**Background**

We build feeding and pick-and-place axes for a large maker of packaging machines, who reopens our prices every year. Each axis needs a brushless AC servo motor that starts and stops quickly and runs from our existing cabinet drive.

**Goals**

- 0.73 kW at 5,000 rpm on 230 V three-phase; 1.58 N m at stall, 3.61 N m peak.
- Rotor inertia at most 0.00006 kg m².
- Radial shaft load, 20 mm from the mounting face: 600 N at 1,000 rpm or 350 N at 5,000 rpm, with 20,000 hours of bearing life.
- Rotor balanced to G2.5.
- Position feedback as our drive reads it: sine/cosine, 1,024 periods a turn, absolute within one turn, 5 V. The drive also needs an overheating contact.
- Connectors and position sensor replaceable without cutting a wire.
- 10,000 motors a year, at a production cost of 160 euros or less.

**Constraints**

- Flange to IEC 60072-1: pilot 80 j6, at most 3 mm high; four 7 mm holes on a 100 mm circle, for M6 screws put in from either side.
- Shaft end 16 j6 x 40 mm, with a 5 x 5 x 25 mm key and an M5 end thread.
- M23 connectors, 9-pin for power and 17-pin for feedback. Each cable must be able to leave forward, outward or rearward.
- With the connectors facing forward: at most 145 mm behind the mounting face, 100 mm wide and 100 mm above the shaft axis. Mass at most 3 kg.
- Air up to 40 °C, no fan. IP50, with room to add a 17 x 47 x 7 mm shaft seal.

The maker is an electric motor works with its own pressing, machining, winding, moulding and test departments, and the usual suppliers of castings, forgings, profiles, sheet parts, plastics, electronics, magnets and standard components.

The designer's answer:

**What the ratings ask**

At 5,000 rpm (524 rad/s), 730 W is 1.39 N m, so the stall rating of 1.58 N m sizes the winding and 3.61 N m tests the iron. The shaft load acts 36.5 mm ahead of the front bearing's centre, with the bearings 63.5 mm apart. At 600 N the front bearing carries 600 x 100 / 63.5 = 945 N and the rear one 345 N.

**Magnets inside, to keep inertia down**

A rotor outside the coils gives torque a long lever. But 51 g of magnet at 35 mm radius already makes 0.000063 kg m², over the limit before any steel is added. I put the rotor inside. Core, magnets, shaft, balance plates and rotating rings then add up to about 0.00005 kg m².

Eight poles face twelve teeth, with one coil on each tooth. A winding that spans several teeth has crossing end turns and needs coils inserted. A needle winds single teeth directly, and the end turns stay within 7.5 mm of the stack, which serves both length and cost.

I estimate 0.19 mWb in a tooth. Four coils of 72 turns in series link 0.055 Wb, so 4.9 A (amplitude) gives 1.5 x 4 x 0.055 x 4.9 = 1.6 N m. At 5,000 rpm the winding makes about 140 V between lines, which leaves the 230 V drive room to push current. Saturation limits the peak: I estimate 3.9 N m at 14 A, still to be tested. A phase has 1.5 ohm, so stall costs about 54 W in cold copper and 70 W hot.

Both cores are 71 sheets of 0.35 mm M270-35A, coated because the field in the stator alternates at 333 Hz. The magnets are N42UH, flat-backed for gluing to an eight-sided core. Their crown falls 1.5 mm toward the edges, which softens cogging. A 0.3 mm glass band brings the rotor to 37 mm in a 38 mm bore, a gap of 0.5 mm.

**A body without draft**

One die casting could join body and flange. At 75 mm deep, 1.5 degrees of draft would add 2 mm of wall at one end, and the bore would still need turning throughout. I use a 6063 extrusion, sawn and bored in one chucking, with its corners recessed for the mounting screws. The flange and rear housing have hubs, ribs and pockets, so they are A380 die castings, machined only where they fit something. At this volume the cost aim rules out milling them from solid.

The hot housing shrinks onto the stator with 0.09 mm of grip. Aluminium outgrows steel by 0.09 mm over this diameter after about 100 K, so a 3 mm dowel also holds the stator. At peak torque it carries 3.61 / 0.038 = 95 N, or 13 MPa in shear.

The rear bearing's 345 N acts 70 mm behind the flange joint, a moment of 24 N m. Tipping about the housing's edge, that adds about 170 N to the worst of four M4 screws. Their heads lie 1.8 mm below the mounting face.

**Bearings for 20,000 hours**

A 17 x 40 x 12 front bearing, rated 9.95 kN, reaches about 19,500 hours at 945 N and 1,000 rpm: just short. The 6303, 17 x 47 x 14 and rated 14.3 kN, reaches about 58,000, and much the same at 350 N and 5,000 rpm. Its 47 mm outside also suits the optional seal, which has 7.75 mm between the retaining ring and the mounting face.

The front bearing is fixed. A bevelled ring wedges it against its shoulder and takes up the end play. The rear 6201 floats against a wave spring, with an O-ring against creep. Both have non-contact seals; I estimate that rubbing ones would add 26 W at full speed.

**The shaft**

The shaft is 42CrMo4, stepped down both ways from a 23 mm collar. Its highest nominal bending stress is 45 MPa, at the front bearing (21.9 N m on 17 mm). Even a notch factor of three leaves 135 MPa, far below the 450 MPa or so this steel endures when tempered. Two brass plates beside the core are drilled for balance. G2.5 allows the 0.48 kg rotor about 2.3 g mm, and one 3 x 2.5 mm hole removes 2.2.

**A sensor that may move with the shaft**

The encoder is bought, as is its 8 mm hollow shaft. Bolted rigidly, its body would resist the shaft's movement against the housing, about 0.06 mm over 79 mm at 70 K. A 0.2 mm stainless tether stops rotation and gives way along the axis. Its slots allow 9 degrees either way for setting the angle.

**Twenty-four wire ends and two connectors**

Joining coil ends by hand is slow and easy to get wrong. A moulded PPS cap at each end of the stack guides the wire, and the rear one holds 24 pins. One ring board drops over them and joins the phases. The same cap serves both ends, so there is one mould. Aramid paper lines the slots and epoxy fills the winding.

Two keyed sockets on the board stand in a window of the rear housing. No connector lead is potted. The phase plug is 15.1 mm across its corners and passes the connector's 16 mm bore. Three 130 °C switches in series, one on a coil of each phase, give the overheating contact.

The bought M23 elbows swivel 32 mm apart. Earth has a longer pin and its own screw on bare metal. The rear cover is pressed from 1.2 mm steel, cheaper than a third casting; a drawn bead centres it and carries the O-ring.

**Building and opening it**

The stator is wound, fitted with its board, shrunk into the housing and potted. The finished rotor goes into the flange, and both enter from the front; the 32 mm rear bearing passes the 38 mm bore. Then come rear housing, connectors, encoder and cover. For service, the cover comes off first, then the encoder; that exposes the stator plugs, and the connectors can follow.

**Check against the brief**

- Power, stall and peak torque: not yet shown. The estimates pass 1.58 N m by 2% and 3.61 N m by 8%; a field calculation and a test must confirm them, or the stack must grow. The buyer must confirm that the drive gives 14 A. I estimate 108 °C in the winding and 90 °C at the housing in 40 °C air, on a metal mounting plate.
- Inertia: met by calculation, 0.00005 of 0.00006 kg m².
- Shaft load and bearing life: fatigue life met by calculation, 58,000 hours against 20,000. Grease life at 90 °C is to be worked out, then tested.
- Balance: to be tested on every rotor.
- Feedback and overheating contact: met by the chosen encoder (sine/cosine, 1,024 periods, single-turn, 5 V) and switches. Its data protocol has yet to be matched to the drive's.
- Replacement without cutting: met; inside, all leads end in plugs or a screwed lug.
- Flange, shaft end and connectors: met; the pilot is 2.74 mm high, and 7.4 mm from each hole's axis to the stator housing clears an M6 head (5 mm radius).
- Size: met, at 128 mm behind the face, 89.6 mm wide over the labels and 87.2 mm above the axis (limits 145, 100 and 100).
- Mass: met, 2.7 of 3 kg.
- Cable directions: met, over 180 degrees. Inward, an elbow meets its neighbour at 25 degrees.
- IP50: to be tested, since without the optional seal only the bearing's non-contact seals guard the shaft opening. Room for that seal: met. Its lip would rub too, so the power rating with it is to be worked out.
- Cost: not costed; a costing against 160 euros is due before release. The extrusion, die castings, pressed cover, shared end cap, needle winding and ring board serve it.

There are two weak spots. The front bearing's 0.03 mm press fit lets go near 85 °C, below the estimated housing temperature, and at the loose end of N7 it has no grip even cold. The outer ring is therefore set in retaining compound, whose hold at 90 °C is to be tested. Rubbing bearing seals must never be substituted, because their heat would bring the winding up to its switches' limit.

design.py (build123d, millimetres) builds the pieces and their assembly, and ends with product, the parts list, where each made piece names the folder of its shop programs. Its other words: bodies: what moves as one, the first standing still; joins: how the copies of a body hold; joints: a tree, each at 0 in the pose drawn; after: joints that move first; holds_by: the pair that keeps a setting, or hand, or load; flexible: thin and springy; cables: drawn only; order: each copy with the way it comes from, and how far; show: about six seconds of the product at work; stands: false if it is held, hung or bolted down; mounted: what a wall, door or bench holds; in_place: wound, tied or threaded where it sits; carries: the load of its use; yearly: how many are made in a year; spec: the ratings, loads, sizes and flows of such a product; drives: what moves each axis; tools: tool points with their payload. Part 1 of 2:

FILE: design.py
"""Brushless AC servo motor: 100 mm bolt circle, 0.73 kW, 5000 rpm, 230 V, two swivelling M23 connectors."""
from functools import cache
from math import cos, hypot, radians, sin, sqrt, tan

from build123d import *


# Round pieces have Z along the shaft, toward its tip, and Y up. A name in _AT is a place along the shaft, from the mounting face.
FRAME = 89.4
HALF = FRAME / 2
STOCK = 0.4  # left on those faces of a casting that are machined
LEAD_IN = 0.5
DRAFT_OUT, DRAFT_DEEP, DRAFT_IN = 1.5, 2, 3

# Front flange, IEC 60072-1 FF100
FLANGE_T, FLANGE_R, FLANGE_EDGE = 9.9, 6, 1
PILOT_D, PILOT_H = 80, 2.74
BOLT_CIRCLE, BOLT_HOLE = 100, 7
NOTCH_R, NOTCH_DEPTH, NOTCH_MOUTH, NOTCH_RAMP = 4.4, 5.8, (17.5, 28.6), 5
SEAL_D = 47.02  # H8 for the optional 17 x 47 x 7 shaft seal, which lies between the retaining ring and the mounting face
FRONT_HUB_AT, FRONT_HUB_D, FRONT_SHOULDER_D, SEAL_BOSS_D = -26.5, 53.5, 40, 55
PILOT_RING_BORE, FACE_POCKET_DEPTH, FACE_RIM, CORED_HOLE, BACK_GROOVE = 72, 4.5, 2.3, 6.4, (2.2, 2.6)  # these keep the walls even
FRONT_RIBS, FRONT_RIB_H = 8, 9.5
WEB_T, WEB_RIB_T, SPIGOT_H, SPIGOT_BORE, CAST_R = 3.5, 3.1, 6, 71, 0.7  # both castings
CORD, GROOVE_W, GROOVE_DEPTH, GROOVE_FROM = 1.5, 2, 1.15, 2  # O-rings and their grooves

# Stator housing
HOUSING_END_AT = -85
HOUSING_L = -FLANGE_T - HOUSING_END_AT
LAND, FLUTE_IN, FLUTE_OUT, RIB_IN, RIB_OUT = 9.6, 14.5, 16.2, 19.5, 28  # across a side, from its middle
FLUTE_DEPTH, RECESS_R, EDGE_R = 3.2, 6, 0.8
TIE_OUT, TIE_ACROSS = 39.5, 23
FRONT_TIES = [(-TIE_OUT, -TIE_ACROSS), (-TIE_ACROSS, TIE_OUT), (TIE_OUT, TIE_ACROSS), (TIE_ACROSS, -TIE_OUT)]
REAR_TIES = [(-TIE_OUT, TIE_ACROSS), (TIE_OUT, TIE_ACROSS), (TIE_ACROSS, -TIE_OUT), (-TIE_ACROSS, -TIE_OUT)]
FRONT_BORE, STATOR_BORE = 77, 78
SPIGOT_PLAY = 0.04
DOWEL_D, DOWEL_L, DOWEL_GRIP, DOWEL_R = 3, 6, 0.02, 37.7  # under the nameplate; its inner end clocks the stator and takes its torque
TAP_DRILL = {2.5: 2.05, 3: 2.5, 4: 3.3, 5: 4.2}
PITCH = {2.5: 0.45, 3: 0.5, 4: 0.7, 5: 0.8}
CLEARANCE = {2.5: 2.9, 3: 3.4, 4: 4.5}
M4_THREAD, M4_DRILLED = 10, 12.5

# Rear housing; its places count from the joint with the stator housing
REAR_L, REAR_PLATE_T, REAR_ROOT_R, BLOCK_EDGE_R = 35.5, 3.6, 1.2, 1.5
REAR_SIDE, REAR_LEDGE, REAR_RIB = (43.8, 41.6), (18.3, 17), (27.8, 26.4)  # behind the plate, and at the cover
REAR_BARREL_R, BLOCK_HALF = (41.3, 40.7), (32.4, 31.7)
VEE_BOTTOM, VEE_FLANKS = (42.1, 41.7), (1.8, 1.3)  # the flutes run out toward the cover; flanks in mm a mm of depth
FLOOR_Z, CAVITY_R = -4.5, (35.5, 36.2)  # encoder cavity
COVER_SEAT_D, COVER_SEAT_DEPTH, COVER_RING_D = 73, 4.5, 77.6
REAR_HUB_H, REAR_HUB_D, REAR_SHOULDER_D = 11, 39.5, 22
REAR_RIB_ANGLES = (40, 140, 220, 270, 320)
WINDOW_R, WINDOW_W, WINDOW_ANGLES = 28, 10.4, (72, 118)  # the stator's two sockets stand in it
BOSS_R, BOSS_D, BOSS_Z, SPOT_FACE_D = 29, 8, -7, 9.525  # for the tether and the earth lug
TETHER_ANGLES, EARTH_ANGLE = (0, 180), 150
LEAD_WAY, LEAD_WAY_DEPTH, PAD_THREAD, PAD_DRILLED = (24, 15.5), 26, 5.6, 6.8  # a cross between the screws of each connector
CORE_OUT, CORE_OUT_D, CORE_OUT_DEPTH = (37.9, -22.2), 6.6, 27  # in the thick lower corners
COVER_SCREWS = [(-27.5, 35), (27.5, 35), (35.5, -23), (-35.5, -23)]
COVER_PILOT_HOLE, COVER_HOLE_DEPTH, COVER_HOLE = 2.3, 6.3, 3.2  # for tapping screws 2.9

# Rear cover
COVER_AT = HOUSING_END_AT - REAR_L
COVER_T, COVER_TOP, COVER_INSET = 1.21, 41.7, 0.4
DOME_H, DOME_R, DOME_EDGE_R = 6.3, 25.5, 5
BEAD_DEPTH, BEAD_R, BEAD_BEND = 3.8, (36.4, 36, 30), 1.4  # the drawn pilot
COVER_RING_BORE, COVER_SEAT_EDGE = 73, 0.3  # the O-ring as it is stretched round the pilot

# Bearings: bore, outside, width, inner ring's outside
FRONT_BEARING, FRONT_BEARING_AT = (17, 47, 14, 26.2), -23.5
REAR_BEARING, REAR_BEARING_AT = (12, 32, 10, 18.4), HOUSING_END_AT
FRONT_BEARING_FACE = FRONT_BEARING_AT + FRONT_BEARING[2]
BEARING_GRIP, SEAT_GRIP, FLOAT_PLAY, BEARING_EDGE, BEARING_SEAL_T = 0.01, 0.03, 0.02, 0.3, 1.2  # k5 on the shaft, N7 in the flange, H7 at the rear
BORE_RING, SHAFT_RING = (50.4, 1.6, 1.75), (16.2, 1.1, 1)  # groove diameter, groove width at its root, ring
RING_BEVEL, BEVEL_FROM_D, BORE_RING_D = 15, 46, 49.2  # the bevelled ring wedges itself out along the groove's flank until the bearing has no end play
CREEP_RING_Z, CREEP_GROOVE_D = REAR_BEARING[2] / 2, 34.5  # an O-ring in the rear seat keeps the floating ring from creeping
SPRING_D, SPRING_T, SPRING_ROOM, SPRING_PRESS, SPRING_GAP = (25.2, 32), 0.4, 1.3, 0.3, 20  # open over 20 degrees, so that it clings in the seat

# Stator: 12 teeth, one coil of 72 turns on each, all wound the same way; copper fills 47% of the room beside the needle's lane
STACK_L, STACK_AT, SHEETS, SHEET_T, CORE_PLATE_UM = 25.4, -37, 71, 0.35, 3
STACK_END_AT, STACK_MID_AT = STACK_AT - STACK_L, STACK_AT - STACK_L / 2
TEETH, AIR_BORE, SHRINK = 12, 38, 0.09
TOOTH_W, SHOE_R, YOKE_R, SLOT_MOUTH, SLOT_R = 5.5, 20.9, 34.3, 2.2, 0.3
DOWEL_NOTCH = (3.06, 37.5)  # width, and its floor from the axis
PEG_R, PEG_HOLE, PEG_D, PEG_L, PEG_ANGLES = 36, 2, 1.9, (2.5, 4), (30, 120, 240, 330)  # stacking holes; uneven, so that insulators and board fit one way only
LINER_T, LINER_OUT = 0.25, 2.5  # one sheet lines a whole slot and stands out at both ends
FORMER_D, FORMER_CAP, FORMER_H, FORMER_DRAFT, FORMER_R, FORMER_INSET, CHEEK_T, POST_D = 74.8, 3.5, 10.5, 0.6, 1, 0.1, 1.5, 2.7
COIL_R, COIL_HOLE_HALF = (SHOE_R + 0.4 * LINER_T, YOKE_R - LINER_T), TOOTH_W / 2 + LINER_T
WIRE_D, NEEDLE_LANE, END_TURN_H, END_TURN_R, WRAP_H = 0.6, 2, 7.5, 4, 2
TERMINAL_D, TERMINAL_L, TERMINAL_GRIP, TERMINAL_DEPTH = 1, 10, 0.05, 4  # each end of a coil is wrapped round a pin and soldered
POTTING_H, POTTING_CAP = 9, 2.5
SWITCH_SIZE, SWITCH_R, SWITCH_ANGLES = (13, 6.4, FORMER_H - END_TURN_H), 27.7, (60, 180, 300)  # one on a coil of each phase

# Ring board
BOARD_AT, BOARD_T, BOARD_D, BOARD_HOLE = STACK_END_AT - FORMER_H, 2, (42, 76), 1.4

# Keyed plugs: section, length in the socket, length outside it
PHASE_PLUG, SWITCH_PLUG, ENCODER_PLUG = ((4.4, 14.4), 8, 6), ((3, 5.4), 5, 6), ((3.4, 8), 4, 2.5)
PLUG_KEY, PLUG_LEAD_IN, SOCKET_WALL, SOCKET_H = (1, 1.2), 0.3, 1, 15.5
PHASE_SOCKET_ANGLE, PHASE_POLES, SWITCH_SOCKET_ANGLE, SWITCH_POLES = 105, (-5.08, 0, 5.08), 75, (-1.27, 1.27)

# Rotor: 8 poles, north and south outward by turns
POLES, CORE_FLAT, CORE_BORE, CORE_GRIP = 8, 14.7, 20, 0.05
MAGNET_W, MAGNET_T, MAGNET_CROWN_R, NIB_H, BAND_T = 11, 3.5, 11, 0.6, 0.3  # the crown widens the gap toward the edges, which keeps cogging under 2% of stall torque
CORE_KEYWAY_R, TAB_W, TAB_R = 8.5, 4.92, 8.7  # a tab in each lamination puts a north pole in line with the key and the encoder's flat
BALANCE_D, BALANCE_T = 35, 3.04

# Shaft end to IEC 60072-1, 16 j6 x 40
SHAFT_D, TIP_AT = 16, 40
KEY_W, KEY_L, KEYWAY_DEPTH, KEY_GRIP = 5, 25, 3, 0.02
TIP_THREAD, TIP_DRILLED, CENTRE_D = 12.5, 16, (6.5, 5)  # tapped 60 degree centre holes, M5 at the tip and M4 in the stub
SEAL_LAND_D, SHOULDER_EDGE = 16.98, 0.1  # h8 for the seal's lip; its end is the shoulder, in the mounting face's plane
COLLAR_D, NECK_D, CORE_SEAT_END_AT = 23, 16, -66.5
STUB_D, STUB_PLAY, STUB_AT, STUB_END_AT = 8, 0.02, -88, -107
STUB_FLAT, STUB_FLAT_L = 3.2, 6  # keys the encoder, in line with the keyway
RELIEF_W, RELIEF_DEPTH = 0.8, 0.25

# Encoder and tether
TETHER_T, TETHER_BEND, TETHER_STEP, TETHER_WEB = 0.2, 1.2, 3.5, 19
TETHER_W, TETHER_RING, TETHER_REACH, TETHER_SWING = 18, (22, 38), 32.6, 9
ENCODER_AT = HOUSING_END_AT + BOSS_Z - TETHER_STEP - TETHER_T
ENCODER_D, ENCODER_L, ENCODER_BODY_L, ENCODER_RIM_L, ENCODER_HUB_D = 50, 27, 12, 17, 12
ENCODER_CIRCLE, ENCODER_THREAD, ENCODER_SEAT_T, ENCODER_RIM_T, ENCODER_PLAY = 33, 6, 4, 3, 0.04
HUB_NOSE, HUB_COLLAR_D, HUB_FLANGE_D, HUB_HEAD_ROOM = 2, 15, 20, (7.6, 6)
DISC_D, DISC_T, DISC_Z, ENCODER_BOARD_T, CHIP_R, CHIP_H = 40, 1, -13.5, 1.2, 17, 1.5
CAP_T, CAP_FUNNEL_R, CAP_FUNNEL_DEPTH = 0.6, (12, 6.6), 5
PLUG_R, PLUG_ANGLE, ENCODER_SOCKET_H, CAP_NOTCH = 19.5, 30, 5, (15, 14)  # the socket faces the cover, in a notch of the cap: from the axis, and across

# M23 x 1 angled receptacles; their places count from the pad and the swivel's axis
SWIVEL_AT, SWIVEL_APART, MOUTH_AT = -103, 16, -62
BASE_W, BASE_R, BASE_T, BASE_HOLES, BASE_HOLE, BASE_HEAD_ROOM = 28, 2.7, 5.3, 22.6, 3.2, 6.2
BASE_CONE_R, BASE_CROWN, BASE_NECK_D, BASE_H = (16.8, 14.5), 10.6, 25, 13.8
GASKET_T, GASKET_SQUEEZED, BASE_FOOT_D = 1, 0.8, 4.6  # four feet limit the squeeze and earth the shell
JOURNAL_D, JOURNAL_H, JOURNAL_PLAY, JOURNAL_BARB, SWIVEL_GROOVE_FROM, WAY_D = 21, 5.8, 0.05, (0.4, 2), 1, 17
ELBOW_H, ELBOW_D, ELBOW_BACK, ELBOW_FRONT, ELBOW_FOOT_D = 28.3, (28.4, 26.6), 15, 22, 27.2
SEAM_W, SEAM_DEPTH, ELBOW_FLAT, ELBOW_FLAT_AT, ELBOW_FLAT_DEPTH = 0.7, 0.5, (6.6, 10, 1.6), (10.3, ELBOW_H - 1), 1.4
GRIP_RIBS, GRIP_RIB_D = [(-2, 19, 25), (15.5, 19.5, -2), (10.5, 19.5, -31)], 1.4  # from, to and the angle above the side's middle
BARREL_D, BARREL_THREAD_D, BARREL_L, BARREL_BORE = 21.6, 23, MOUTH_AT - SWIVEL_AT, 18.8
BARREL_COLLAR, BARREL_THREAD_FROM, BARREL_TURNS, LANE_W, LANE_ANGLES = (24, 25.2), 26.8, 8, 2.8, (180, 140)
BARREL_SEAT_D, BARREL_FROM, INSERT_D, INSERT_SPAN, INSERT_LIP, CODING_KEY = 20, 13, 17.6, (19, 30), (0.6, 1), (1.6, 1.2, 7)
PIN_D, PIN_SPAN, PIN_SLEEVE_T, LIGHT_GRIP = (2, 1), (16, 38), 0.4, 0.02
CHAMBER_PLAY, PIN_WELL = 0.1, (3.6, 2)  # each crimp lies in a chamber of its own and each 2 mm pin in a well: over 6.3 mm of creepage
EARTH_PIN_LEAD, EARTH_TAG_W = 2, 1.2  # earth makes first and breaks last, and its tag bonds the shell
*POWER_PINS, EARTH_PIN = [(5.4 * cos(radians(a)), 5.4 * sin(radians(a))) for a in (0, 60, 120, 180)]  # A, B, C and D
SPARE_PINS = [(0, 0), *[(5.8 * cos(radians(a)), 5.8 * sin(radians(a))) for a in range(228, 313, 28)]]
SIGNAL_PINS = [(r * sin(radians(a)), r * cos(radians(a))) for r, turn in ((6.4, range(30, 360, 30)), (3.3, range(0, 360, 72)), (0, [0])) for a in turn]

# Leads
POWER_LEAD_D, SIGNAL_LEAD_D = 1.8, 0.9
SLEEVE_D, SLEEVE_SPAN = (4.6, 5.6), (-4, 4)  # round the leads where they rise into a swivel; they twist freely above and below it
LOOP_R, LOOP_ANGLES, LOOP_AT = 27.2, (141, 156), (-103.2, -115.6)  # the phase leads' loop round the encoder's rim: 45 mm of slack for plugging and for the swivel
LUG_D, LUG_T, LUG_HOLE, LUG_BARREL_D, LUG_BARREL = 6, 0.8, 3.2, 3.2, (4, 9)
LOCK_WASHER_T, LOCK_WASHER_TEETH = 0.4, 9

# Labels, left blank
LABEL_T, LABEL_W, LABEL_R, LABEL_L, LABEL_AT, NAMEPLATE_L = 0.1, 19, 3, 35, -59, 60


def lean(depth, angle):
    return depth * tan(radians(angle))


def polar(r, angle):
    return r * cos(radians(angle)), r * sin(radians(angle))


def mirrored(point, angle):
    """A point mirrored in the ray at that angle."""
    c, s = polar(1, 2 * angle)
    return c * point[0] + s * point[1], s * point[0] - c * point[1]


def half_section(points, radii=None):
    """A closed (r, z) outline to revolve about Z; radii rounds the corners of those numbers."""
    with BuildSketch(Plane.XZ) as section:
        Polygon(*points, align=None)
        for corner, radius in (radii or {}).items():
            fillet(section.vertices().sort_by_distance((*points[corner], 0))[0], radius)
    return section.sketch


def ring_section(inside, outside, z0, z1):
    return half_section([(inside / 2, z0), (outside / 2, z0), (outside / 2, z1), (inside / 2, z1)])


def pad(z, x0, x1, y0, y1, radius=0):
    """A rectangle at height z, to loft through."""
    with BuildSketch(Plane.XY.offset(z)) as outline:
        with Locations(((x0 + x1) / 2, (y0 + y1) / 2)):
            RectangleRounded(x1 - x0, y1 - y0, radius) if radius else Rectangle(x1 - x0, y1 - y0)
    return outline.sketch


def tapped_section(d, thread, drilled):
    """A blind tapped hole that goes down from z = 0, with its drill's point."""
    r = TAP_DRILL[d] / 2
    return half_section([(0, 0), (d / 2, 0), (d / 2, -thread), (r, -thread), (r, -drilled), (0, -drilled - lean(r, 20))])


@cache
def tapped_hole(d, thread, drilled):
    with BuildPart() as hole:
        revolve(tapped_section(d, thread, drilled), Axis.Z)
    return hole.part


def cross_outline(half, rib, z=0, fluted=False):
    """The body's square, with its corners recessed for the mounting bolts."""
    with BuildSketch(Plane.XY.offset(z)) as outline:
        Rectangle(2 * half, 2 * rib)
        Rectangle(2 * rib, 2 * half)
        if fluted:
            flute = [(half, LAND), (half, RIB_IN), (half - FLUTE_DEPTH, FLUTE_OUT), (half - FLUTE_DEPTH, FLUTE_IN)]
            with PolarLocations(0, 4):
                Polygon(*flute, align=None, mode=Mode.SUBTRACT)
                Polygon(*[(x, -y) for x, y in reversed(flute)], align=None, mode=Mode.SUBTRACT)
        corners = outline.vertices().group_by(lambda v: round(max(abs(v.X), abs(v.Y)), 2))
        chamfer([v for v in corners[-1] if min(abs(v.X), abs(v.Y)) > rib - 1], EDGE_R / 2)
        fillet(corners[0], RECESS_R)
    return outline.sketch


def spigot_cut(bore, face, way):
    """What the lathe takes off a casting to leave a joint face, a spigot for that bore and its O-ring groove."""
    r, root = (bore - SPIGOT_PLAY) / 2, bore / 2 - GROOVE_DEPTH
    outline = [(FRAME, 0), (r, 0), (r, GROOVE_FROM), (root, GROOVE_FROM), (root, GROOVE_FROM + GROOVE_W), (r, GROOVE_FROM + GROOVE_W),
               (r, SPIGOT_H - LEAD_IN), (r - LEAD_IN - 1, SPIGOT_H + 1), (FRAME, SPIGOT_H + 1)]
    return half_section([(x, face + way * z) for x, z in outline])


# ---------------------------------------------------------------- housings

def notch_outline(z, flare, ramp):
    """The notch for a screw's head in the +X side; its inner wall is a ramp."""
    r = NOTCH_R + flare
    inner, outer = (Vector(TIE_OUT, TIE_ACROSS) + Vector(polar(r, angle)) for angle in (225, 100))
    with BuildSketch(Plane.XY.offset(z)) as notch:
        with BuildLine():
            ThreePointArc(inner, (TIE_OUT - r, TIE_ACROSS), outer)
            Polyline(outer, (HALF + 1, NOTCH_MOUTH[1] + flare), (HALF + 1, NOTCH_MOUTH[0] - ramp), (TIE_OUT + 1, NOTCH_MOUTH[0] + 0.5 - ramp), inner)
        make_face()
    return notch.sketch


def face_pocket_outline():
    """Between the pilot, a mounting hole and the side that has no notch there."""
    hole = polar(BOLT_CIRCLE / 2, -45)
    with BuildSketch() as pocket:
        Polygon((0, 0), polar(BOLT_CIRCLE / 2, -50), hole, (HALF - FACE_RIM, -RIB_OUT - 2), (HALF - FACE_RIM, -FLUTE_IN), (0, -FLUTE_IN), align=None)
        Circle(PILOT_D / 2 + 3 * STOCK, mode=Mode.SUBTRACT)
        with Locations(hole):
            Circle(BOLT_HOLE / 2 + FACE_RIM, mode=Mode.SUBTRACT)
        fillet(pocket.vertices(), 0.9)
    return pocket.sketch


@cache
def front_flange_casting():
    back, top, web = -FLANGE_T - STOCK, PILOT_H + STOCK, STOCK - WEB_T
    spigot_end, spigot_r, ring_r = -FLANGE_T - SPIGOT_H, FRONT_BORE / 2 + STOCK, SPIGOT_BORE / 2
    pilot_r, recess_r, boss_r, hub_r = PILOT_D / 2 + STOCK, PILOT_RING_BORE / 2, SEAL_BOSS_D / 2, FRONT_HUB_D / 2
    seal_r, shoulder_r, seat_z = SEAL_D / 2 - STOCK, FRONT_SHOULDER_D / 2 - STOCK, FRONT_BEARING_AT + STOCK
    with BuildPart(mode=Mode.PRIVATE) as corner:
        loft([notch_outline(-NOTCH_DEPTH, 0, 0), notch_outline(STOCK, lean(NOTCH_DEPTH, DRAFT_IN), NOTCH_RAMP)])
        with BuildSketch(Plane.XY.offset(STOCK)):
            add(face_pocket_outline())
        extrude(amount=-FACE_POCKET_DEPTH, taper=DRAFT_IN)
        fillet(corner.faces().filter_by(Plane.XY).sort_by(Axis.Z)[1].edges(), CAST_R - 0.1)
        fillet(corner.faces().sort_by(Axis.Z)[0].edges(), CAST_R - 0.1)
    with BuildPart() as casting:
        with BuildSketch(Plane.XY.offset(back)):
            RectangleRounded(FRAME, FRAME, FLANGE_R)
        extrude(amount=STOCK - back, taper=DRAFT_OUT)
        chamfer(casting.edges().group_by(Axis.Z)[-1], FLANGE_EDGE)
        Hole(recess_r + 0.5)
        # Pilot ring, web, hub and spigot
        revolve(half_section([
            (pilot_r + 2, 0), (pilot_r + 2, STOCK), (pilot_r + 0.15, STOCK), (pilot_r, top), (recess_r, top), (recess_r - 0.7, STOCK), (boss_r + 0.7, STOCK), (boss_r, top),
            (seal_r, top), (seal_r - lean(top - seat_z, DRAFT_DEEP), seat_z), (shoulder_r, seat_z), (shoulder_r - 0.2, FRONT_HUB_AT), (hub_r, FRONT_HUB_AT),
            (hub_r + lean(web - FRONT_HUB_AT, DRAFT_DEEP), web), (ring_r - lean(web - spigot_end, DRAFT_DEEP), web), (ring_r, spigot_end), (spigot_r, spigot_end), (spigot_r + 0.2, back)],
            {2: CAST_R - 0.1, 5: CAST_R, 6: CAST_R, 9: CAST_R, 13: 1.5, 14: 1.5}), Axis.Z)
        inner, outer, floor = spigot_r + 0.6, spigot_r + 0.6 + BACK_GROOVE[0], back + BACK_GROOVE[1]
        revolve(half_section([(inner, back), (inner + 0.2, floor), (outer - 0.2, floor), (outer, back)], {1: CAST_R, 2: CAST_R}), Axis.Z, mode=Mode.SUBTRACT)
        # Ribs from hub to spigot
        with BuildSketch(Plane.XY.offset(web)):
            with PolarLocations((seal_r + ring_r) / 2 + 1, FRONT_RIBS, 180 / FRONT_RIBS):
                Rectangle(ring_r - seal_r + 1, WEB_RIB_T)
        extrude(amount=-FRONT_RIB_H, taper=DRAFT_IN)
        fillet(casting.edges(Select.NEW), CAST_R)
        # Screw notches, face pockets and cored mounting holes
        with PolarLocations(0, 4):
            add(corner.part, mode=Mode.SUBTRACT)
        with BuildSketch(Plane.XY.offset(STOCK)):
            with PolarLocations(BOLT_CIRCLE / 2, 4, 45):
                Circle(CORED_HOLE / 2)
        extrude(amount=back - STOCK, taper=DRAFT_IN, mode=Mode.SUBTRACT)
    return casting.part


def bevel_z(diameter):
    """The place of the cone on which the bevelled ring meets its groove."""
    return FRONT_BEARING_FACE + BORE_RING[2] - lean((diameter - BEVEL_FROM_D) / 2, RING_BEVEL)


RING_GROOVE_AT = bevel_z(BORE_RING[0]) - BORE_RING[1]


def make_front_flange():
    pilot_r, seal_r, seat_r, shoulder_r = PILOT_D / 2, SEAL_D / 2, (FRONT_BEARING[1] - SEAT_GRIP) / 2, FRONT_SHOULDER_D / 2
    ring_r, over = BORE_RING[0] / 2, PILOT_H + 1
    with BuildPart() as flange:
        add(front_flange_casting())
        # Mounting face, pilot, seal seat, bearing seat and its ring groove
        revolve(half_section([
            (0, over), (FRAME, over), (FRAME, 0), (pilot_r, 0), (pilot_r, PILOT_H - LEAD_IN), (pilot_r - LEAD_IN, PILOT_H),
            (seal_r + LEAD_IN, PILOT_H), (seal_r, PILOT_H - LEAD_IN), (seal_r, bevel_z(SEAL_D)), (ring_r, bevel_z(BORE_RING[0])),
            (ring_r, RING_GROOVE_AT), (seat_r + BEARING_EDGE, RING_GROOVE_AT), (seat_r, RING_GROOVE_AT - BEARING_EDGE), (seat_r, FRONT_BEARING_AT),
            (shoulder_r, FRONT_BEARING_AT), (shoulder_r, FRONT_HUB_AT - 1), (0, FRONT_HUB_AT - 1)]), Axis.Z, mode=Mode.SUBTRACT)
        revolve(spigot_cut(FRONT_BORE, -FLANGE_T, -1), Axis.Z, mode=Mode.SUBTRACT)
        with PolarLocations(BOLT_CIRCLE / 2, 4, 45):
            Hole(BOLT_HOLE / 2)
        with Locations(*FRONT_TIES):
            Hole(CLEARANCE[4] / 2)
    return flange.part


def make_stator_housing():
    front_r, rear_r, shoulder = FRONT_BORE / 2, STATOR_BORE / 2, STACK_AT + FLANGE_T
    with BuildPart() as housing:
        extrude(cross_outline(HALF, RIB_OUT, fluted=True), amount=HOUSING_L, dir=(0, 0, -1))
        # The stator comes from the rear and stops on the step
        revolve(half_section([
            (0, 0), (front_r + LEAD_IN, 0), (front_r, -2 * LEAD_IN), (front_r, shoulder), (rear_r + RELIEF_DEPTH, shoulder),
            (rear_r + RELIEF_DEPTH, shoulder - RELIEF_W), (rear_r, shoulder - RELIEF_W),
            (rear_r, 2 * LEAD_IN - HOUSING_L), (rear_r + LEAD_IN, -HOUSING_L), (0, -HOUSING_L)]), Axis.Z, mode=Mode.SUBTRACT)
        with Locations(*FRONT_TIES, *[Location((x, y, -HOUSING_L), (180, 0, 0)) for x, y in REAR_TIES]):
            add(tapped_hole(4, M4_THREAD, M4_DRILLED), mode=Mode.SUBTRACT)
        with Locations(Location((HALF, 0, STACK_MID_AT + FLANGE_T), (0, 90, 0))):
            CounterSinkHole((DOWEL_D - DOWEL_GRIP) / 2, DOWEL_D / 2 + LEAD_IN, HALF / 2, 90)
    return housing.part


def vee_outline(z, bottom, side):
    """One flute of the rear housing, on its +X side."""
    depth = HALF + 1 - bottom
    points = [(bottom, FLUTE_IN), (HALF + 1, FLUTE_IN - depth * VEE_FLANKS[0]), (HALF + 1, FLUTE_IN + depth * VEE_FLANKS[1])]
    with BuildSketch(Plane.XY.offset(z)) as vee:
        Polygon(*[(x, side * y) for x, y in points[::side]], align=None)
    return vee.sketch


SWIVELS = [(side * SWIVEL_APART, SWIVEL_AT - HOUSING_END_AT) for side in (-1, 1)]  # x and z on the rear housing
PAD_SCREWS = [(x + i * BASE_HOLES / 2, z + k * BASE_HOLES / 2) for x, z in SWIVELS for i in (-1, 1) for k in (-1, 1)]
BOSSES = [polar(BOSS_R, angle) for angle in (*TETHER_ANGLES, EARTH_ANGLE)]


@cache
def lead_ways():
    """The two openings from the connector pad down into the encoder cavity."""
    with BuildPart() as ways:
        with BuildSketch(Plane.XZ.offset(-HALF - STOCK)) as cross:
            with Locations(*SWIVELS):
                Rectangle(*LEAD_WAY)
                Rectangle(*reversed(LEAD_WAY))
            fillet(cross.vertices(), 1.8)
        extrude(amount=LEAD_WAY_DEPTH, taper=DRAFT_DEEP)
    return ways.part


@cache
def core_outs():
    with BuildPart() as pins:
        with BuildSketch(Plane.XY.offset(STOCK)):
            with Locations(CORE_OUT, (-CORE_OUT[0], CORE_OUT[1])):
                Circle(CORE_OUT_D / 2)
        extrude(amount=-STOCK - CORE_OUT_DEPTH, taper=DRAFT_DEEP)
        fillet(pins.edges().group_by(Axis.Z)[0], CAST_R)
    return pins.part


@cache
def rear_housing_casting():
    ends = (-REAR_PLATE_T, -REAR_L - STOCK)
    web, seat_r, hub_r = FLOOR_Z + WEB_T, REAR_BEARING[1] / 2 - STOCK, REAR_HUB_D / 2
    ring_r, spigot_r = SPIGOT_BORE / 2, STATOR_BORE / 2 + STOCK
    with BuildPart(mode=Mode.PRIVATE) as flutes:
        for side in (1, -1):
            loft([vee_outline(STOCK, VEE_BOTTOM[0], side), vee_outline(ends[1], VEE_BOTTOM[1], side)])
    with BuildPart() as casting:
        loft([cross_outline(HALF, RIB_OUT, STOCK), cross_outline(REAR_SIDE[0], REAR_RIB[0], ends[0])])
        revolve(half_section([(0, ends[0]), (REAR_BARREL_R[0], ends[0]), (REAR_BARREL_R[1], ends[1]), (0, ends[1])]), Axis.Z)
        # The sides and the underside, cut back where the housing screws sit
        loft([pad(z, -s, s, -rib, ledge, EDGE_R) for z, s, rib, ledge in zip(ends, REAR_SIDE, REAR_RIB, REAR_LEDGE)])
        loft([pad(z, -ledge, ledge, -s, 0, EDGE_R) for z, s, ledge in zip(ends, REAR_SIDE, REAR_LEDGE)])
        # Connector block
        loft([pad(z, -half, half, 0, HALF + STOCK, BLOCK_EDGE_R) for z, half in zip((STOCK, ends[1]), BLOCK_HALF)])
        lengthwise = casting.edges().filter_by(lambda e: e.bounding_box().size.Z > REAR_L / 2)
        fillet(lengthwise.filter_by(lambda e: hypot(e.center().X, e.center().Y) < REAR_BARREL_R[0]), REAR_ROOT_R)
        with PolarLocations(0, 3, 180, 270):
            add(flutes.part, mode=Mode.SUBTRACT)
        # Encoder cavity, and the room round the bearing hub
        revolve(half_section([(0, FLOOR_Z), (CAVITY_R[0], FLOOR_Z), (CAVITY_R[1], ends[1]), (0, ends[1])], {1: 1.5}), Axis.Z, mode=Mode.SUBTRACT)
        revolve(half_section([(0, STOCK), (ring_r, STOCK), (ring_r - 0.1, web), (0, web)]), Axis.Z, mode=Mode.SUBTRACT)
        revolve(half_section([(ring_r - 2, web), (ring_r - 2, web - 1), (spigot_r + 2, web - 1), (spigot_r + 2, STOCK), (spigot_r + 0.3, STOCK),
                              (spigot_r, SPIGOT_H), (ring_r, SPIGOT_H), (ring_r - 0.4, web)], {4: CAST_R, 7: 1}), Axis.Z)
        revolve(half_section([(0, web - 1), (hub_r + 3, web - 1), (hub_r + 3, web), (hub_r + 0.6, web), (hub_r, REAR_HUB_H + STOCK), (0, REAR_HUB_H + STOCK)], {3: 1.5}), Axis.Z)
        with BuildSketch(Plane.XY.offset(web)):
            for angle in REAR_RIB_ANGLES:
                with PolarLocations((hub_r + ring_r) / 2, 1, angle):
                    Rectangle(ring_r - hub_r + 2, WEB_RIB_T)
        extrude(amount=SPIGOT_H - 1 - web, taper=DRAFT_IN)
        fillet(casting.edges(Select.NEW), CAST_R)
        revolve(half_section([(0, REAR_HUB_H + STOCK), (seat_r, REAR_HUB_H + STOCK), (seat_r - 0.6, web), (REAR_SHOULDER_D / 2 - 0.3, web),
                              (REAR_SHOULDER_D / 2 - 0.6, FLOOR_Z), (0, FLOOR_Z)], {2: CAST_R}), Axis.Z, mode=Mode.SUBTRACT)
        # Bosses for the tether and the earth lug
        with BuildSketch(Plane.XY.offset(FLOOR_Z)):
            with Locations(*BOSSES):
                Circle(BOSS_D / 2)
        extrude(amount=BOSS_Z - STOCK - FLOOR_Z, taper=2 * DRAFT_IN)
        fillet(casting.edges(Select.LAST).group_by(Axis.Z)[-1], CAST_R)
        # Window for the stator's sockets
        with BuildSketch(Plane.XY.offset(FLOOR_Z)):
            with BuildLine(mode=Mode.PRIVATE) as arc:
                CenterArc((0, 0), WINDOW_R, WINDOW_ANGLES[0], WINDOW_ANGLES[1] - WINDOW_ANGLES[0])
            SlotArc(arc.wire(), WINDOW_W)
        extrude(amount=WEB_T + 1, taper=-2 * DRAFT_IN, mode=Mode.SUBTRACT)
        add([lead_ways(), core_outs()], mode=Mode.SUBTRACT)
    return casting.part


def make_rear_housing():
    seat_r, shoulder_r = (REAR_BEARING[1] + FLOAT_PLAY) / 2, REAR_SHOULDER_D / 2
    cover_r, ring_r, hub_r = COVER_SEAT_D / 2, COVER_RING_D / 2, REAR_HUB_D / 2 + 1
    with BuildPart() as housing:
        add(rear_housing_casting())
        revolve(spigot_cut(STATOR_BORE, 0, 1), Axis.Z, mode=Mode.SUBTRACT)
        # Seat of the floating bearing and its wave spring
        revolve(half_section([
            (0, REAR_HUB_H + 1), (hub_r, REAR_HUB_H + 1), (hub_r, REAR_HUB_H), (seat_r + LEAD_IN, REAR_HUB_H), (seat_r, REAR_HUB_H - LEAD_IN),
            (seat_r, -SPRING_ROOM), (shoulder_r, -SPRING_ROOM), (shoulder_r, FLOOR_Z - 1), (0, FLOOR_Z - 1)]), Axis.Z, mode=Mode.SUBTRACT)
        revolve(ring_section(0, CREEP_GROOVE_D, CREEP_RING_Z - GROOVE_W / 2, CREEP_RING_Z + GROOVE_W / 2), Axis.Z, mode=Mode.SUBTRACT)
        # Face, O-ring rebate and seat for the cover
        revolve(half_section([(x, z - REAR_L) for x, z in [
            (0, -1), (FRAME, -1), (FRAME, 0), (ring_r, 0), (ring_r, GROOVE_DEPTH), (cover_r + COVER_SEAT_EDGE, GROOVE_DEPTH),
            (cover_r, GROOVE_DEPTH + COVER_SEAT_EDGE), (cover_r, COVER_SEAT_DEPTH), (cover_r - 1, COVER_SEAT_DEPTH + 1), (0, COVER_SEAT_DEPTH + 1)]]), Axis.Z, mode=Mode.SUBTRACT)
        # Connector pad
        with Locations((0, HALF, -REAR_L / 2)):
            Box(FRAME, 2, REAR_L + 2, align=(Align.CENTER, Align.MIN, Align.CENTER), mode=Mode.SUBTRACT)
        with Locations(*[Location((x, HALF, z), (-90, 0, 0)) for x, z in PAD_SCREWS]):
            add(tapped_hole(3, PAD_THREAD, PAD_DRILLED), mode=Mode.SUBTRACT)
        with Locations(*REAR_TIES):
            Hole(CLEARANCE[4] / 2)
        # The bosses are spot-faced: to height for the tether, and to bare metal for the earth lug
        with Locations(*[Location((x, y, BOSS_Z), (180, 0, 0)) for x, y in BOSSES]):
            Cylinder(SPOT_FACE_D / 2, 2 * STOCK, align=(Align.CENTER, Align.CENTER, Align.MIN), mode=Mode.SUBTRACT)
            Hole(3 / 2)
        with Locations(*[(x, y, -REAR_L) for x, y in COVER_SCREWS]):
            Cylinder(COVER_PILOT_HOLE / 2, COVER_HOLE_DEPTH, align=(Align.CENTER, Align.CENTER, Align.MIN), mode=Mode.SUBTRACT)
    return housing.part


def cover_section(reach):
    """The cover's sheet from its middle out to reach: dome, pilot bead and flat rim. +Z points to the rear."""
    inside = [(0, DOME_H), (DOME_R, DOME_H), (BEAD_R[2], -BEAD_DEPTH), (BEAD_R[1], -BEAD_DEPTH), (BEAD_R[0], 0), (reach, 0)]
    with BuildSketch(Plane.XZ) as section:
        with BuildLine():
            FilletPolyline(*inside, radius=[DOME_EDGE_R, BEAD_BEND + COVER_T, BEAD_BEND + COVER_T, BEAD_BEND])
            offset(amount=COVER_T, side=Side.LEFT)
        make_face()
    return section.sketch


def cover_outline():
    side, ledge, rib = REAR_SIDE[1] - COVER_INSET, REAR_LEDGE[1] - COVER_INSET, REAR_RIB[1] - COVER_INSET / 2
    with BuildSketch() as outline:
        Circle(REAR_BARREL_R[1] - COVER_INSET)
        add(pad(0, -side, side, -rib, ledge))
        add(pad(0, -ledge, ledge, -side, 0))
        add(pad(0, COVER_INSET - BLOCK_HALF[1], BLOCK_HALF[1] - COVER_INSET, 0, COVER_TOP))
        fillet(outline.vertices(), COVER_T)
    return outline.sketch


def make_rear_cover():
    with BuildPart() as cover:
        revolve(cover_section(FRAME), Axis.Z)
        extrude(cover_outline(), amount=2 * DOME_H, both=True, mode=Mode.INTERSECT)
        with Locations(*COVER_SCREWS):
            Hole(COVER_HOLE / 2)
    return cover.part


def make_label(length):
    with BuildPart() as label:
        with BuildSketch():
            RectangleRounded(length, LABEL_W, LABEL_R)
        extrude(amount=LABEL_T)
    return label.part


def make_warning_label():
    return make_label(LABEL_L)


def make_nameplate():
    return make_label(NAMEPLATE_L)


# ---------------------------------------------------------------- stator

HALF_PITCH = 180 / TEETH
TOOTH_ANGLES = [k * 360 / TEETH for k in range(TEETH)]
TERMINAL_ANGLES = [angle + side * HALF_PITCH / 2 for angle in TOOTH_ANGLES for side in (1, -1)]
PEGS, TERMINALS = ([polar(PEG_R, angle) for angle in angles] for angles in (PEG_ANGLES, TERMINAL_ANGLES))
SOCKET_AT = BOARD_AT - BOARD_T
STATOR_SOCKETS = [(PHASE_PLUG, PHASE_SOCKET_ANGLE, PHASE_POLES), (SWITCH_PLUG, SWITCH_SOCKET_ANGLE, SWITCH_POLES)]


def slot_points(lining=0):
    """One slot, between the tooth on +X and the next, inside a lining of that thickness; it starts and ends inside the bore."""
    along, across = polar(1, HALF_PITCH), polar(SLOT_MOUTH / 2, HALF_PITCH - 90)
    mouth = [(r * along[0] + across[0], r * along[1] + across[1]) for r in (AIR_BORE / 2 - 1, AIR_BORE / 2 + 1 + 1.2 * lining)]
    yoke, half = YOKE_R - lining, TOOTH_W / 2 + lining
    flank = [*mouth, (SHOE_R + 0.4 * lining, half), (yoke, half)]
    return [*flank, (yoke, lean(yoke, HALF_PITCH)), *[mirrored(p, HALF_PITCH) for p in reversed(flank)]]


def slot_outline(rounded_from=AIR_BORE / 2):
    with BuildSketch() as slot:
        Polygon(*slot_points(), align=None)
        fillet(slot.vertices().filter_by(lambda v: Vector(v).length > rounded_from), SLOT_R)
    return slot.sketch


def make_stator_lamination():
    with BuildPart() as lamination:
        with BuildSketch():
            Circle((STATOR_BORE + SHRINK) / 2)
            Circle(AIR_BORE / 2, mode=Mode.SUBTRACT)
            with PolarLocations(0, TEETH):
                add(slot_outline(), mode=Mode.SUBTRACT)
            with Locations(*PEGS):
                Circle(PEG_HOLE / 2, mode=Mode.SUBTRACT)
            with Locations((DOWEL_NOTCH[1], 0)):
                RectangleRounded(DOWEL_L, DOWEL_NOTCH[0], SLOT_R / 2, align=(Align.MIN, Align.CENTER), mode=Mode.SUBTRACT)
        extrude(amount=SHEET_T)
    return lamination.part


def make_slot_liner():
    """z = 0 is the middle of the stack."""
    with BuildPart() as liner:
        with BuildSketch():
            add(slot_outline(SHOE_R))
            Polygon(*slot_points(LINER_T), align=None, mode=Mode.SUBTRACT)
        extrude(amount=STACK_L / 2 + LINER_OUT, both=True)
    return liner.part


def yoke_outline(z=0):
    """The twelve flats behind the coils."""
    with BuildSketch(Plane.XY.offset(z)) as outline:
        RegularPolygon(YOKE_R, TEETH, major_radius=False, rotation=HALF_PITCH)
    return outline.sketch


def post_section():
    """A peg in the stack's hole, the post on which the ring board lies, and a pointed peg that leads the board onto the terminal pins."""
    r, post, tip = PEG_D / 2, POST_D / 2 - LIGHT_GRIP, FORMER_H + PEG_L[1]
    return half_section([(0, -PEG_L[0]), (r - PLUG_LEAD_IN, -PEG_L[0]), (r, LEAD_IN - PEG_L[0]), (r, END_TURN_H), (post - 0.05, END_TURN_H), (post - 0.1, FORMER_H),
                         (r, FORMER_H), (r - LIGHT_GRIP, tip - 1), (r - LEAD_IN, tip), (0, tip)])


def make_tooth_insulator():
    """The end cap of all twelve teeth; z = 0 lies on the end of the stack. The rear one carries the terminal pins and the ring board."""
    top_r, half = FORMER_D / 2 - lean(END_TURN_H, FORMER_DRAFT), TOOTH_W / 2
    with BuildPart(mode=Mode.PRIVATE) as tooth:
        extrude(pad(0, SHOE_R - CHEEK_T / 2, YOKE_R + 1, FORMER_INSET - half, half - FORMER_INSET), amount=FORMER_CAP, taper=FORMER_DRAFT)
        fillet(tooth.edges().filter_by(Axis.X).group_by(Axis.Z)[-1], FORMER_R)
        extrude(pad(0, SHOE_R - CHEEK_T, SHOE_R, -half, half), amount=END_TURN_H, taper=FORMER_DRAFT)
    with BuildPart(mode=Mode.PRIVATE) as post:
        revolve(post_section(), Axis.Z)
    with BuildPart() as former:
        revolve(half_section([(0, 0), (FORMER_D / 2, 0), (top_r, END_TURN_H), (0, END_TURN_H)]), Axis.Z)
        extrude(yoke_outline(), amount=END_TURN_H, taper=-FORMER_DRAFT, mode=Mode.SUBTRACT)
        with PolarLocations(0, TEETH):
            add(tooth.part)
        with Locations(*PEGS):
            add(post.part)
        with Locations(*[(x, y, END_TURN_H) for x, y in TERMINALS]):
            Cylinder((TERMINAL_D - TERMINAL_GRIP) / 2, TERMINAL_DEPTH, align=(Align.CENTER, Align.CENTER, Align.MAX), mode=Mode.SUBTRACT)
    return former.part


def make_terminal_pin():
    with BuildPart() as pin:
        Cylinder(TERMINAL_D / 2, TERMINAL_L, align=(Align.CENTER, Align.CENTER, Align.MIN))
        chamfer(pin.edges().filter_by(GeomType.CIRCLE), PLUG_LEAD_IN)
    return pin.part


COIL_TERMINALS = [polar(PEG_R, side * HALF_PITCH / 2) for side in (1, -1)]


@cache
def coil_bulk():
    """The room that the wound tooth on +X takes, with its two ends led over the insulator's ring and wrapped round their pins."""
    top = -STACK_L / 2 - END_TURN_H
    with BuildPart() as bulk:
        for r in COIL_R:
            with BuildSketch(Plane.YZ.offset(r)):
                RectangleRounded(2 * lean(r, HALF_PITCH) - NEEDLE_LANE / cos(radians(HALF_PITCH)), STACK_L + 2 * END_TURN_H, END_TURN_R)
        loft()
        for x, y in COIL_TERMINALS:
            start, end = Vector(COIL_R[1] - 3, y, top + 1), Vector(x, y, top - 0.6 * WRAP_H)
            with BuildSketch(Plane(start, z_dir=end - start)):
                Circle(WIRE_D / 2)
            extrude(amount=(end - start).length)
        with BuildSketch(Plane.XY.offset(top)):
            with Locations(*COIL_TERMINALS):
                Circle(TERMINAL_D / 2 + WIRE_D)
        extrude(amount=-WRAP_H)
    return bulk.part


def make_coil():
    with BuildPart() as coil:
        add(coil_bulk())
        with BuildSketch(Plane.YZ):
            RectangleRounded(2 * COIL_HOLE_HALF, STACK_L + 2 * FORMER_CAP, FORMER_R)
        extrude(amount=YOKE_R, mode=Mode.SUBTRACT)
        with Locations(*COIL_TERMINALS):
            Hole(TERMINAL_D / 2 + LIGHT_GRIP)
    return coil.part


def make_thermal_switch():
    with BuildPart() as switch:
        with BuildSketch():
            RectangleRounded(*SWITCH_SIZE[:2], 1.5)
        extrude(amount=SWITCH_SIZE[2])
    return switch.part


def make_potting():
    """Resin through the slots, round the end turns and the terminal pins, and over the ring board; z = 0 is the middle of the stack."""
    end = STACK_L / 2
    board, cap = -end - FORMER_H, -end - FORMER_H - BOARD_T
    with BuildPart(mode=Mode.PRIVATE) as former:
        revolve(ring_section(0, FORMER_D, end, end + END_TURN_H), Axis.Z)
        extrude(yoke_outline(end), amount=END_TURN_H, mode=Mode.SUBTRACT)
        with BuildSketch(Plane.XY.offset(end)):
            with PolarLocations((SHOE_R - CHEEK_T + COIL_R[0]) / 2, TEETH):
                Rectangle(COIL_R[0] - SHOE_R + CHEEK_T, TOOTH_W)
        extrude(amount=END_TURN_H)
        with BuildSketch(Plane.XY.offset(end)):
            with PolarLocations(YOKE_R, TEETH):
                Rectangle(2 * CHEEK_T, TOOTH_W)
        extrude(amount=FORMER_CAP)
        with BuildSketch(Plane.XY.offset(end + END_TURN_H)):
            with Locations(*PEGS):
                Circle(POST_D / 2)
        extrude(amount=FORMER_H - END_TURN_H + PEG_L[1])
    with BuildPart() as potting:
        revolve(ring_section(AIR_BORE, FRONT_BORE, end, end + POTTING_H), Axis.Z)
        revolve(ring_section(AIR_BORE, STATOR_BORE, board, -end), Axis.Z)
        revolve(ring_section(BOARD_D[1], STATOR_BORE, cap, board), Axis.Z)
        revolve(ring_section(BOARD_D[0], STATOR_BORE, cap - POTTING_CAP, cap), Axis.Z)
        for lining, mode in ((0, Mode.SUBTRACT), (LINER_T, Mode.ADD)):
            with BuildSketch():
                with PolarLocations(0, TEETH):
                    Polygon(*slot_points(lining), align=None)
                Circle(AIR_BORE / 2, mode=Mode.SUBTRACT)
            extrude(amount=end + LINER_OUT, both=True, mode=mode)
        add([former.part, former.part.rotate(Axis.X, 180)], mode=Mode.SUBTRACT)
        with PolarLocations(0, TEETH):
            add(coil_bulk(), mode=Mode.SUBTRACT)
        with Locations(*[(x, y, -end - END_TURN_H) for x, y in TERMINALS]):
            Cylinder(TERMINAL_D / 2, TERMINAL_L - TERMINAL_DEPTH, align=(Align.CENTER, Align.CENTER, Align.MAX), mode=Mode.SUBTRACT)
        with Locations(*[Location((*polar(SWITCH_R, angle), board), angle) for angle in SWITCH_ANGLES]):
            add(make_thermal_switch(), mode=Mode.SUBTRACT)
        for plug, angle, poles in STATOR_SOCKETS:
            with Locations(Location((*polar(WINDOW_R, angle), cap), angle)):
                add(make_socket(plug, SOCKET_H, poles), mode=Mode.SUBTRACT)
    return potting.part


def pole_places(angle, poles):
    """The poles of one of the stator's sockets, seen from the front."""
    return [tuple(Vector(WINDOW_R, y).rotate(Axis.Z, angle))[:2] for y in poles]


def make_ring_board():
    """Its Z points to the rear, so that what is seen from the front lies mirrored on it."""
    poles = [place for _, angle, poles in STATOR_SOCKETS for place in pole_places(angle, poles)]
    with BuildPart() as board:
        with BuildSketch():
            Circle(BOARD_D[1] / 2)
            Circle(BOARD_D[0] / 2, mode=Mode.SUBTRACT)
            for places, d in ((TERMINALS + poles, BOARD_HOLE), (PEGS, PEG_HOLE)):
                with Locations(*[(-x, y) for x, y in places]):
                    Circle(d / 2, mode=Mode.SUBTRACT)
        extrude(amount=BOARD_T)
    return board.part


# ---------------------------------------------------------------- plugs and sockets: they open toward -Z

def plug_outline(size, z, grip=0):
    """A plug's section with its key."""
    with BuildSketch(Plane.XY.offset(z)) as outline:
        Rectangle(size[0] + grip, size[1] + grip)
        with Locations((size[0] / 2, size[1] / 5)):
            Rectangle(PLUG_KEY[0] + grip, PLUG_KEY[1] + grip)
    return outline.sketch


def make_socket(plug, height, poles=()):
    """z = 0 lies on the board; poles places the solder pins."""
    size, depth, _ = plug
    with BuildPart() as socket:
        with BuildSketch():
            RectangleRounded(size[0] + 2 * SOCKET_WALL, size[1] + 2 * SOCKET_WALL, SOCKET_WALL)
        extrude(amount=-height)
        extrude(plug_outline(size, -height), amount=depth, mode=Mode.SUBTRACT)
        chamfer(socket.faces().sort_by(Axis.Z)[0].inner_wires()[0].edges(), PLUG_LEAD_IN)
        for y in poles:
            with Locations((0, y)):
                Cylinder(TERMINAL_D / 2, BOARD_T + LEAD_IN, align=(Align.CENTER, Align.CENTER, Align.MIN))
    return socket.part


def make_plug(plug):
    """z = 0 lies in the socket's mouth."""
    size, depth, out = plug
    with BuildPart() as body:
        extrude(plug_outline(size, -out, 2 * LIGHT_GRIP), amount=out + depth)
        chamfer(body.edges().group_by(Axis.Z)[-1], PLUG_LEAD_IN)
    return body.part

# ---------------------------------------------------------------- rotor

COLLAR_END_AT = STACK_AT + BALANCE_T
REAR_SEAT_AT = REAR_BEARING_AT + REAR_BEARING[2]
SEAL_LAND_END_AT = FRONT_BEARING_FACE + SHAFT_RING[1] / 2
# Diameter, front end and rear end of each step of the shaft
SHAFT_STEPS = [(SHAFT_D, TIP_AT, 0), (SEAL_LAND_D, 0, SEAL_LAND_END_AT), (FRONT_BEARING[0] + BEARING_GRIP, SEAL_LAND_END_AT, FRONT_BEARING_AT), (COLLAR_D, FRONT_BEARING_AT, COLLAR_END_AT),
               (CORE_BORE + CORE_GRIP, COLLAR_END_AT, CORE_SEAT_END_AT), (NECK_D, CORE_SEAT_END_AT, REAR_SEAT_AT),
               (REAR_BEARING[0] + BEARING_GRIP, REAR_SEAT_AT, STUB_AT), (STUB_D - STUB_PLAY, STUB_AT, STUB_END_AT)]
# Root diameter, rear edge and width: the retaining ring's groove and the reliefs at the shoulders
SHAFT_GROOVES = [(SHAFT_D - 2 * RELIEF_DEPTH, 0, RELIEF_W), (SHAFT_RING[0], FRONT_BEARING_FACE, SHAFT_RING[1]),
                 (FRONT_BEARING[0] - 2 * RELIEF_DEPTH, FRONT_BEARING_AT, RELIEF_W),
                 (REAR_BEARING[0] - 2 * RELIEF_DEPTH, REAR_SEAT_AT - RELIEF_W, RELIEF_W)]


def shaft_profile():
    """(r, z) from the tip to the stub's end; each step has a lead-in on the end that faces away from the collar."""
    points = []
    for d, front, rear in SHAFT_STEPS:
        r = d / 2
        edge = {0: SHOULDER_EDGE, SEAL_LAND_END_AT: 0}.get(front, LEAD_IN if front >= FRONT_BEARING_AT else 0)
        points += [(r - edge, front), (r, front - edge)] if edge else [(r, front)]
        points += [(r, rear + LEAD_IN), (r - LEAD_IN, rear)] if rear <= COLLAR_END_AT else [(r, rear)]
    return points


def key_outline(width, past=0):
    """The key seen from above, on the shaft's +X side: square at the tip, round toward the motor."""
    with BuildSketch(Plane.YZ.offset(SHAFT_D / 2 - KEYWAY_DEPTH)) as outline:
        with Locations((0, TIP_AT - KEY_L + KEY_W / 2)):
            Circle(width / 2)
            Rectangle(width, KEY_L - KEY_W / 2 + past, align=(Align.CENTER, Align.MIN))
    return outline.sketch


def make_shaft():
    with BuildPart() as shaft:
        revolve(half_section([(0, TIP_AT), *shaft_profile(), (0, STUB_END_AT)]), Axis.Z)
        for root, rear, width in SHAFT_GROOVES:
            revolve(ring_section(root, COLLAR_D, rear, rear + width), Axis.Z, mode=Mode.SUBTRACT)
        extrude(key_outline(KEY_W - KEY_GRIP, 1), amount=KEY_W, dir=(1, 0, 0), mode=Mode.SUBTRACT)
        # Keyway for the laminations' tabs, open to the rear
        with BuildSketch(Plane.YZ.offset(CORE_KEYWAY_R)):
            with Locations((0, STACK_AT)):
                Circle((KEY_W - KEY_GRIP) / 2)
                Rectangle(KEY_W - KEY_GRIP, STACK_AT - CORE_SEAT_END_AT, align=(Align.CENTER, Align.MAX))
        extrude(amount=KEY_W, mode=Mode.SUBTRACT)
        extrude(pad(STUB_END_AT, STUB_FLAT, STUB_D, -STUB_D, STUB_D), amount=STUB_FLAT_L, mode=Mode.SUBTRACT)
        for end, flip, centre, hole in ((TIP_AT, 0, CENTRE_D[0], (5, TIP_THREAD, TIP_DRILLED)), (STUB_END_AT, 180, CENTRE_D[1], (4, M4_THREAD, M4_DRILLED))):
            with Locations(Location((0, 0, end), (flip, 0, 0))):
                add(tapped_hole(*hole), mode=Mode.SUBTRACT)
                Cone(0, centre / 2, lean(centre / 2, 60), align=(Align.CENTER, Align.CENTER, Align.MAX), mode=Mode.SUBTRACT)
    return shaft.part


def make_key():
    with BuildPart() as key:
        extrude(key_outline(KEY_W), amount=KEY_W, dir=(1, 0, 0))
    return key.part


def rotor_points():
    """Eight flats for the magnets, with a nib at each corner that locates them."""
    nib = [(CORE_FLAT, MAGNET_W / 2 + 0.1), (CORE_FLAT + NIB_H, MAGNET_W / 2 + 0.1)]
    pole = nib + [mirrored(p, 180 / POLES) for p in reversed(nib)]
    return [tuple(Vector(p).rotate(Axis.Z, k * 360 / POLES))[:2] for k in range(POLES) for p in pole]


def core_bore_outline():
    with BuildSketch() as bore:
        Circle(CORE_BORE / 2)
        with Locations((TAB_R, 0)):
            RectangleRounded(CORE_BORE, TAB_W, SLOT_R, align=(Align.MIN, Align.CENTER), mode=Mode.SUBTRACT)
    return bore.sketch


def make_rotor_lamination():
    with BuildPart() as lamination:
        with BuildSketch():
            Polygon(*rotor_points(), align=None)
            add(core_bore_outline(), mode=Mode.SUBTRACT)
        extrude(amount=SHEET_T)
    return lamination.part


CROWN_CENTRE_R = CORE_FLAT + MAGNET_T - MAGNET_CROWN_R


def make_magnet():
    with BuildPart() as magnet:
        with BuildSketch():
            with Locations((CROWN_CENTRE_R, 0)):
                Circle(MAGNET_CROWN_R)
            with Locations((CORE_FLAT, 0)):
                Rectangle(2 * MAGNET_T, MAGNET_W, align=(Align.MIN, Align.CENTER), mode=Mode.INTERSECT)
        extrude(amount=STACK_L)
    return magnet.part


def make_rotor_band():
    """It lies on the crowns and runs straight between them."""
    with BuildPart() as band:
        for radius, mode in ((MAGNET_CROWN_R + BAND_T, Mode.ADD), (MAGNET_CROWN_R, Mode.SUBTRACT)):
            with BuildSketch():
                RegularPolygon(CROWN_CENTRE_R, POLES)
                offset(amount=radius)
            extrude(amount=STACK_L, mode=mode)
    return band.part


def make_balance_plate():
    """The finished rotor is balanced to G2.5 by drilling the plates' outer faces: a hole of 3 x 2.5 at radius 14.5 takes 2.2 g mm."""
    with BuildPart() as plate:
        with BuildSketch():
            Circle(BALANCE_D / 2)
            Circle(CORE_BORE / 2, mode=Mode.SUBTRACT)
        extrude(amount=BALANCE_T)
    return plate.part


# ---------------------------------------------------------------- encoder

ENCODER_SCREWS = [polar(ENCODER_CIRCLE / 2, angle) for angle in (45, 135, 225, 315)]


def tether_slot(radius):
    """The curved slot of the +X ear, about the shaft's axis."""
    with BuildSketch() as slot:
        with BuildLine(mode=Mode.PRIVATE) as arc:
            CenterArc((0, 0), radius, -TETHER_SWING, 2 * TETHER_SWING)
        SlotArc(arc.wire(), CLEARANCE[3])
    return slot.sketch


def tether_outline(reach):
    with BuildSketch() as outline:
        Circle(TETHER_RING[1] / 2)
        Rectangle(2 * reach, TETHER_W)
        fillet(outline.vertices().filter_by(lambda v: abs(v.X) > reach - 1), 3)
        fillet(outline.vertices().filter_by(lambda v: abs(v.X) < TETHER_RING[1] / 2), 1)
    return outline.sketch


def make_encoder_tether():
    """z = 0 lies on the encoder's face; the ears step forward to the bosses."""
    under = [(0, 0), (TETHER_WEB + TETHER_T, 0), (TETHER_WEB + TETHER_T, TETHER_STEP), (TETHER_REACH, TETHER_STEP)]
    with BuildPart() as tether:
        with BuildSketch(Plane.XZ):
            with BuildLine():
                FilletPolyline(*under, radius=[TETHER_BEND + TETHER_T, TETHER_BEND])
                offset(amount=TETHER_T, side=Side.LEFT)
            make_face()
            mirror(about=Plane.YZ)
        extrude(amount=TETHER_RING[1], both=True)
        extrude(tether_outline(TETHER_REACH), amount=2 * TETHER_STEP, both=True, mode=Mode.INTERSECT)
        with BuildSketch():
            Circle(TETHER_RING[0] / 2)
            with Locations(*ENCODER_SCREWS):
                Circle(CLEARANCE[2.5] / 2)
            with PolarLocations(0, 2):
                add(tether_slot(BOSS_R))
        extrude(amount=2 * TETHER_STEP, both=True, mode=Mode.SUBTRACT)
    return tether.part


def make_encoder_body():
    """The encoder's parts have z = 0 on its mounting face."""
    r, bore = ENCODER_D / 2, ENCODER_HUB_D / 2 + ENCODER_PLAY
    with BuildPart() as body:
        revolve(half_section([
            (bore, 0), (r - LEAD_IN, 0), (r, -LEAD_IN), (r, -ENCODER_BODY_L), (r - CAP_T, -ENCODER_BODY_L), (r - CAP_T, -ENCODER_RIM_L),
            (r - ENCODER_RIM_T, -ENCODER_RIM_L), (r - ENCODER_RIM_T, -ENCODER_BODY_L), (bore, -ENCODER_BODY_L)]), Axis.Z)
        with Locations(*ENCODER_SCREWS):
            Hole(2.5 / 2, ENCODER_THREAD + 1)
    return body.part


def make_encoder_shaft():
    r, collar, flange, head = ENCODER_HUB_D / 2, HUB_COLLAR_D / 2, HUB_FLANGE_D / 2, HUB_HEAD_ROOM[0] / 2
    stub_end, behind = STUB_END_AT - ENCODER_AT, -ENCODER_BODY_L - ENCODER_PLAY
    seat = stub_end - ENCODER_SEAT_T
    with BuildPart() as hub:
        revolve(half_section([
            (STUB_D / 2 + LEAD_IN, HUB_NOSE), (collar, HUB_NOSE), (collar, ENCODER_PLAY), (r, ENCODER_PLAY), (r, behind), (flange, behind), (flange, DISC_Z),
            (r, DISC_Z), (r, seat - HUB_HEAD_ROOM[1]), (head, seat - HUB_HEAD_ROOM[1]), (head, seat), (CLEARANCE[4] / 2, seat), (CLEARANCE[4] / 2, stub_end),
            (STUB_D / 2, stub_end), (STUB_D / 2, HUB_NOSE - LEAD_IN)]), Axis.Z)
        extrude(pad(stub_end, STUB_FLAT + STUB_PLAY, STUB_D / 2, -STUB_FLAT, STUB_FLAT), amount=STUB_FLAT_L - 1)
    return hub.part


def make_code_disc():
    with BuildPart() as disc:
        revolve(ring_section(ENCODER_HUB_D + ENCODER_PLAY, DISC_D, DISC_Z - DISC_T, DISC_Z), Axis.Z)
    return disc.part


ENCODER_BOARD_Z = -ENCODER_RIM_L - ENCODER_BOARD_T
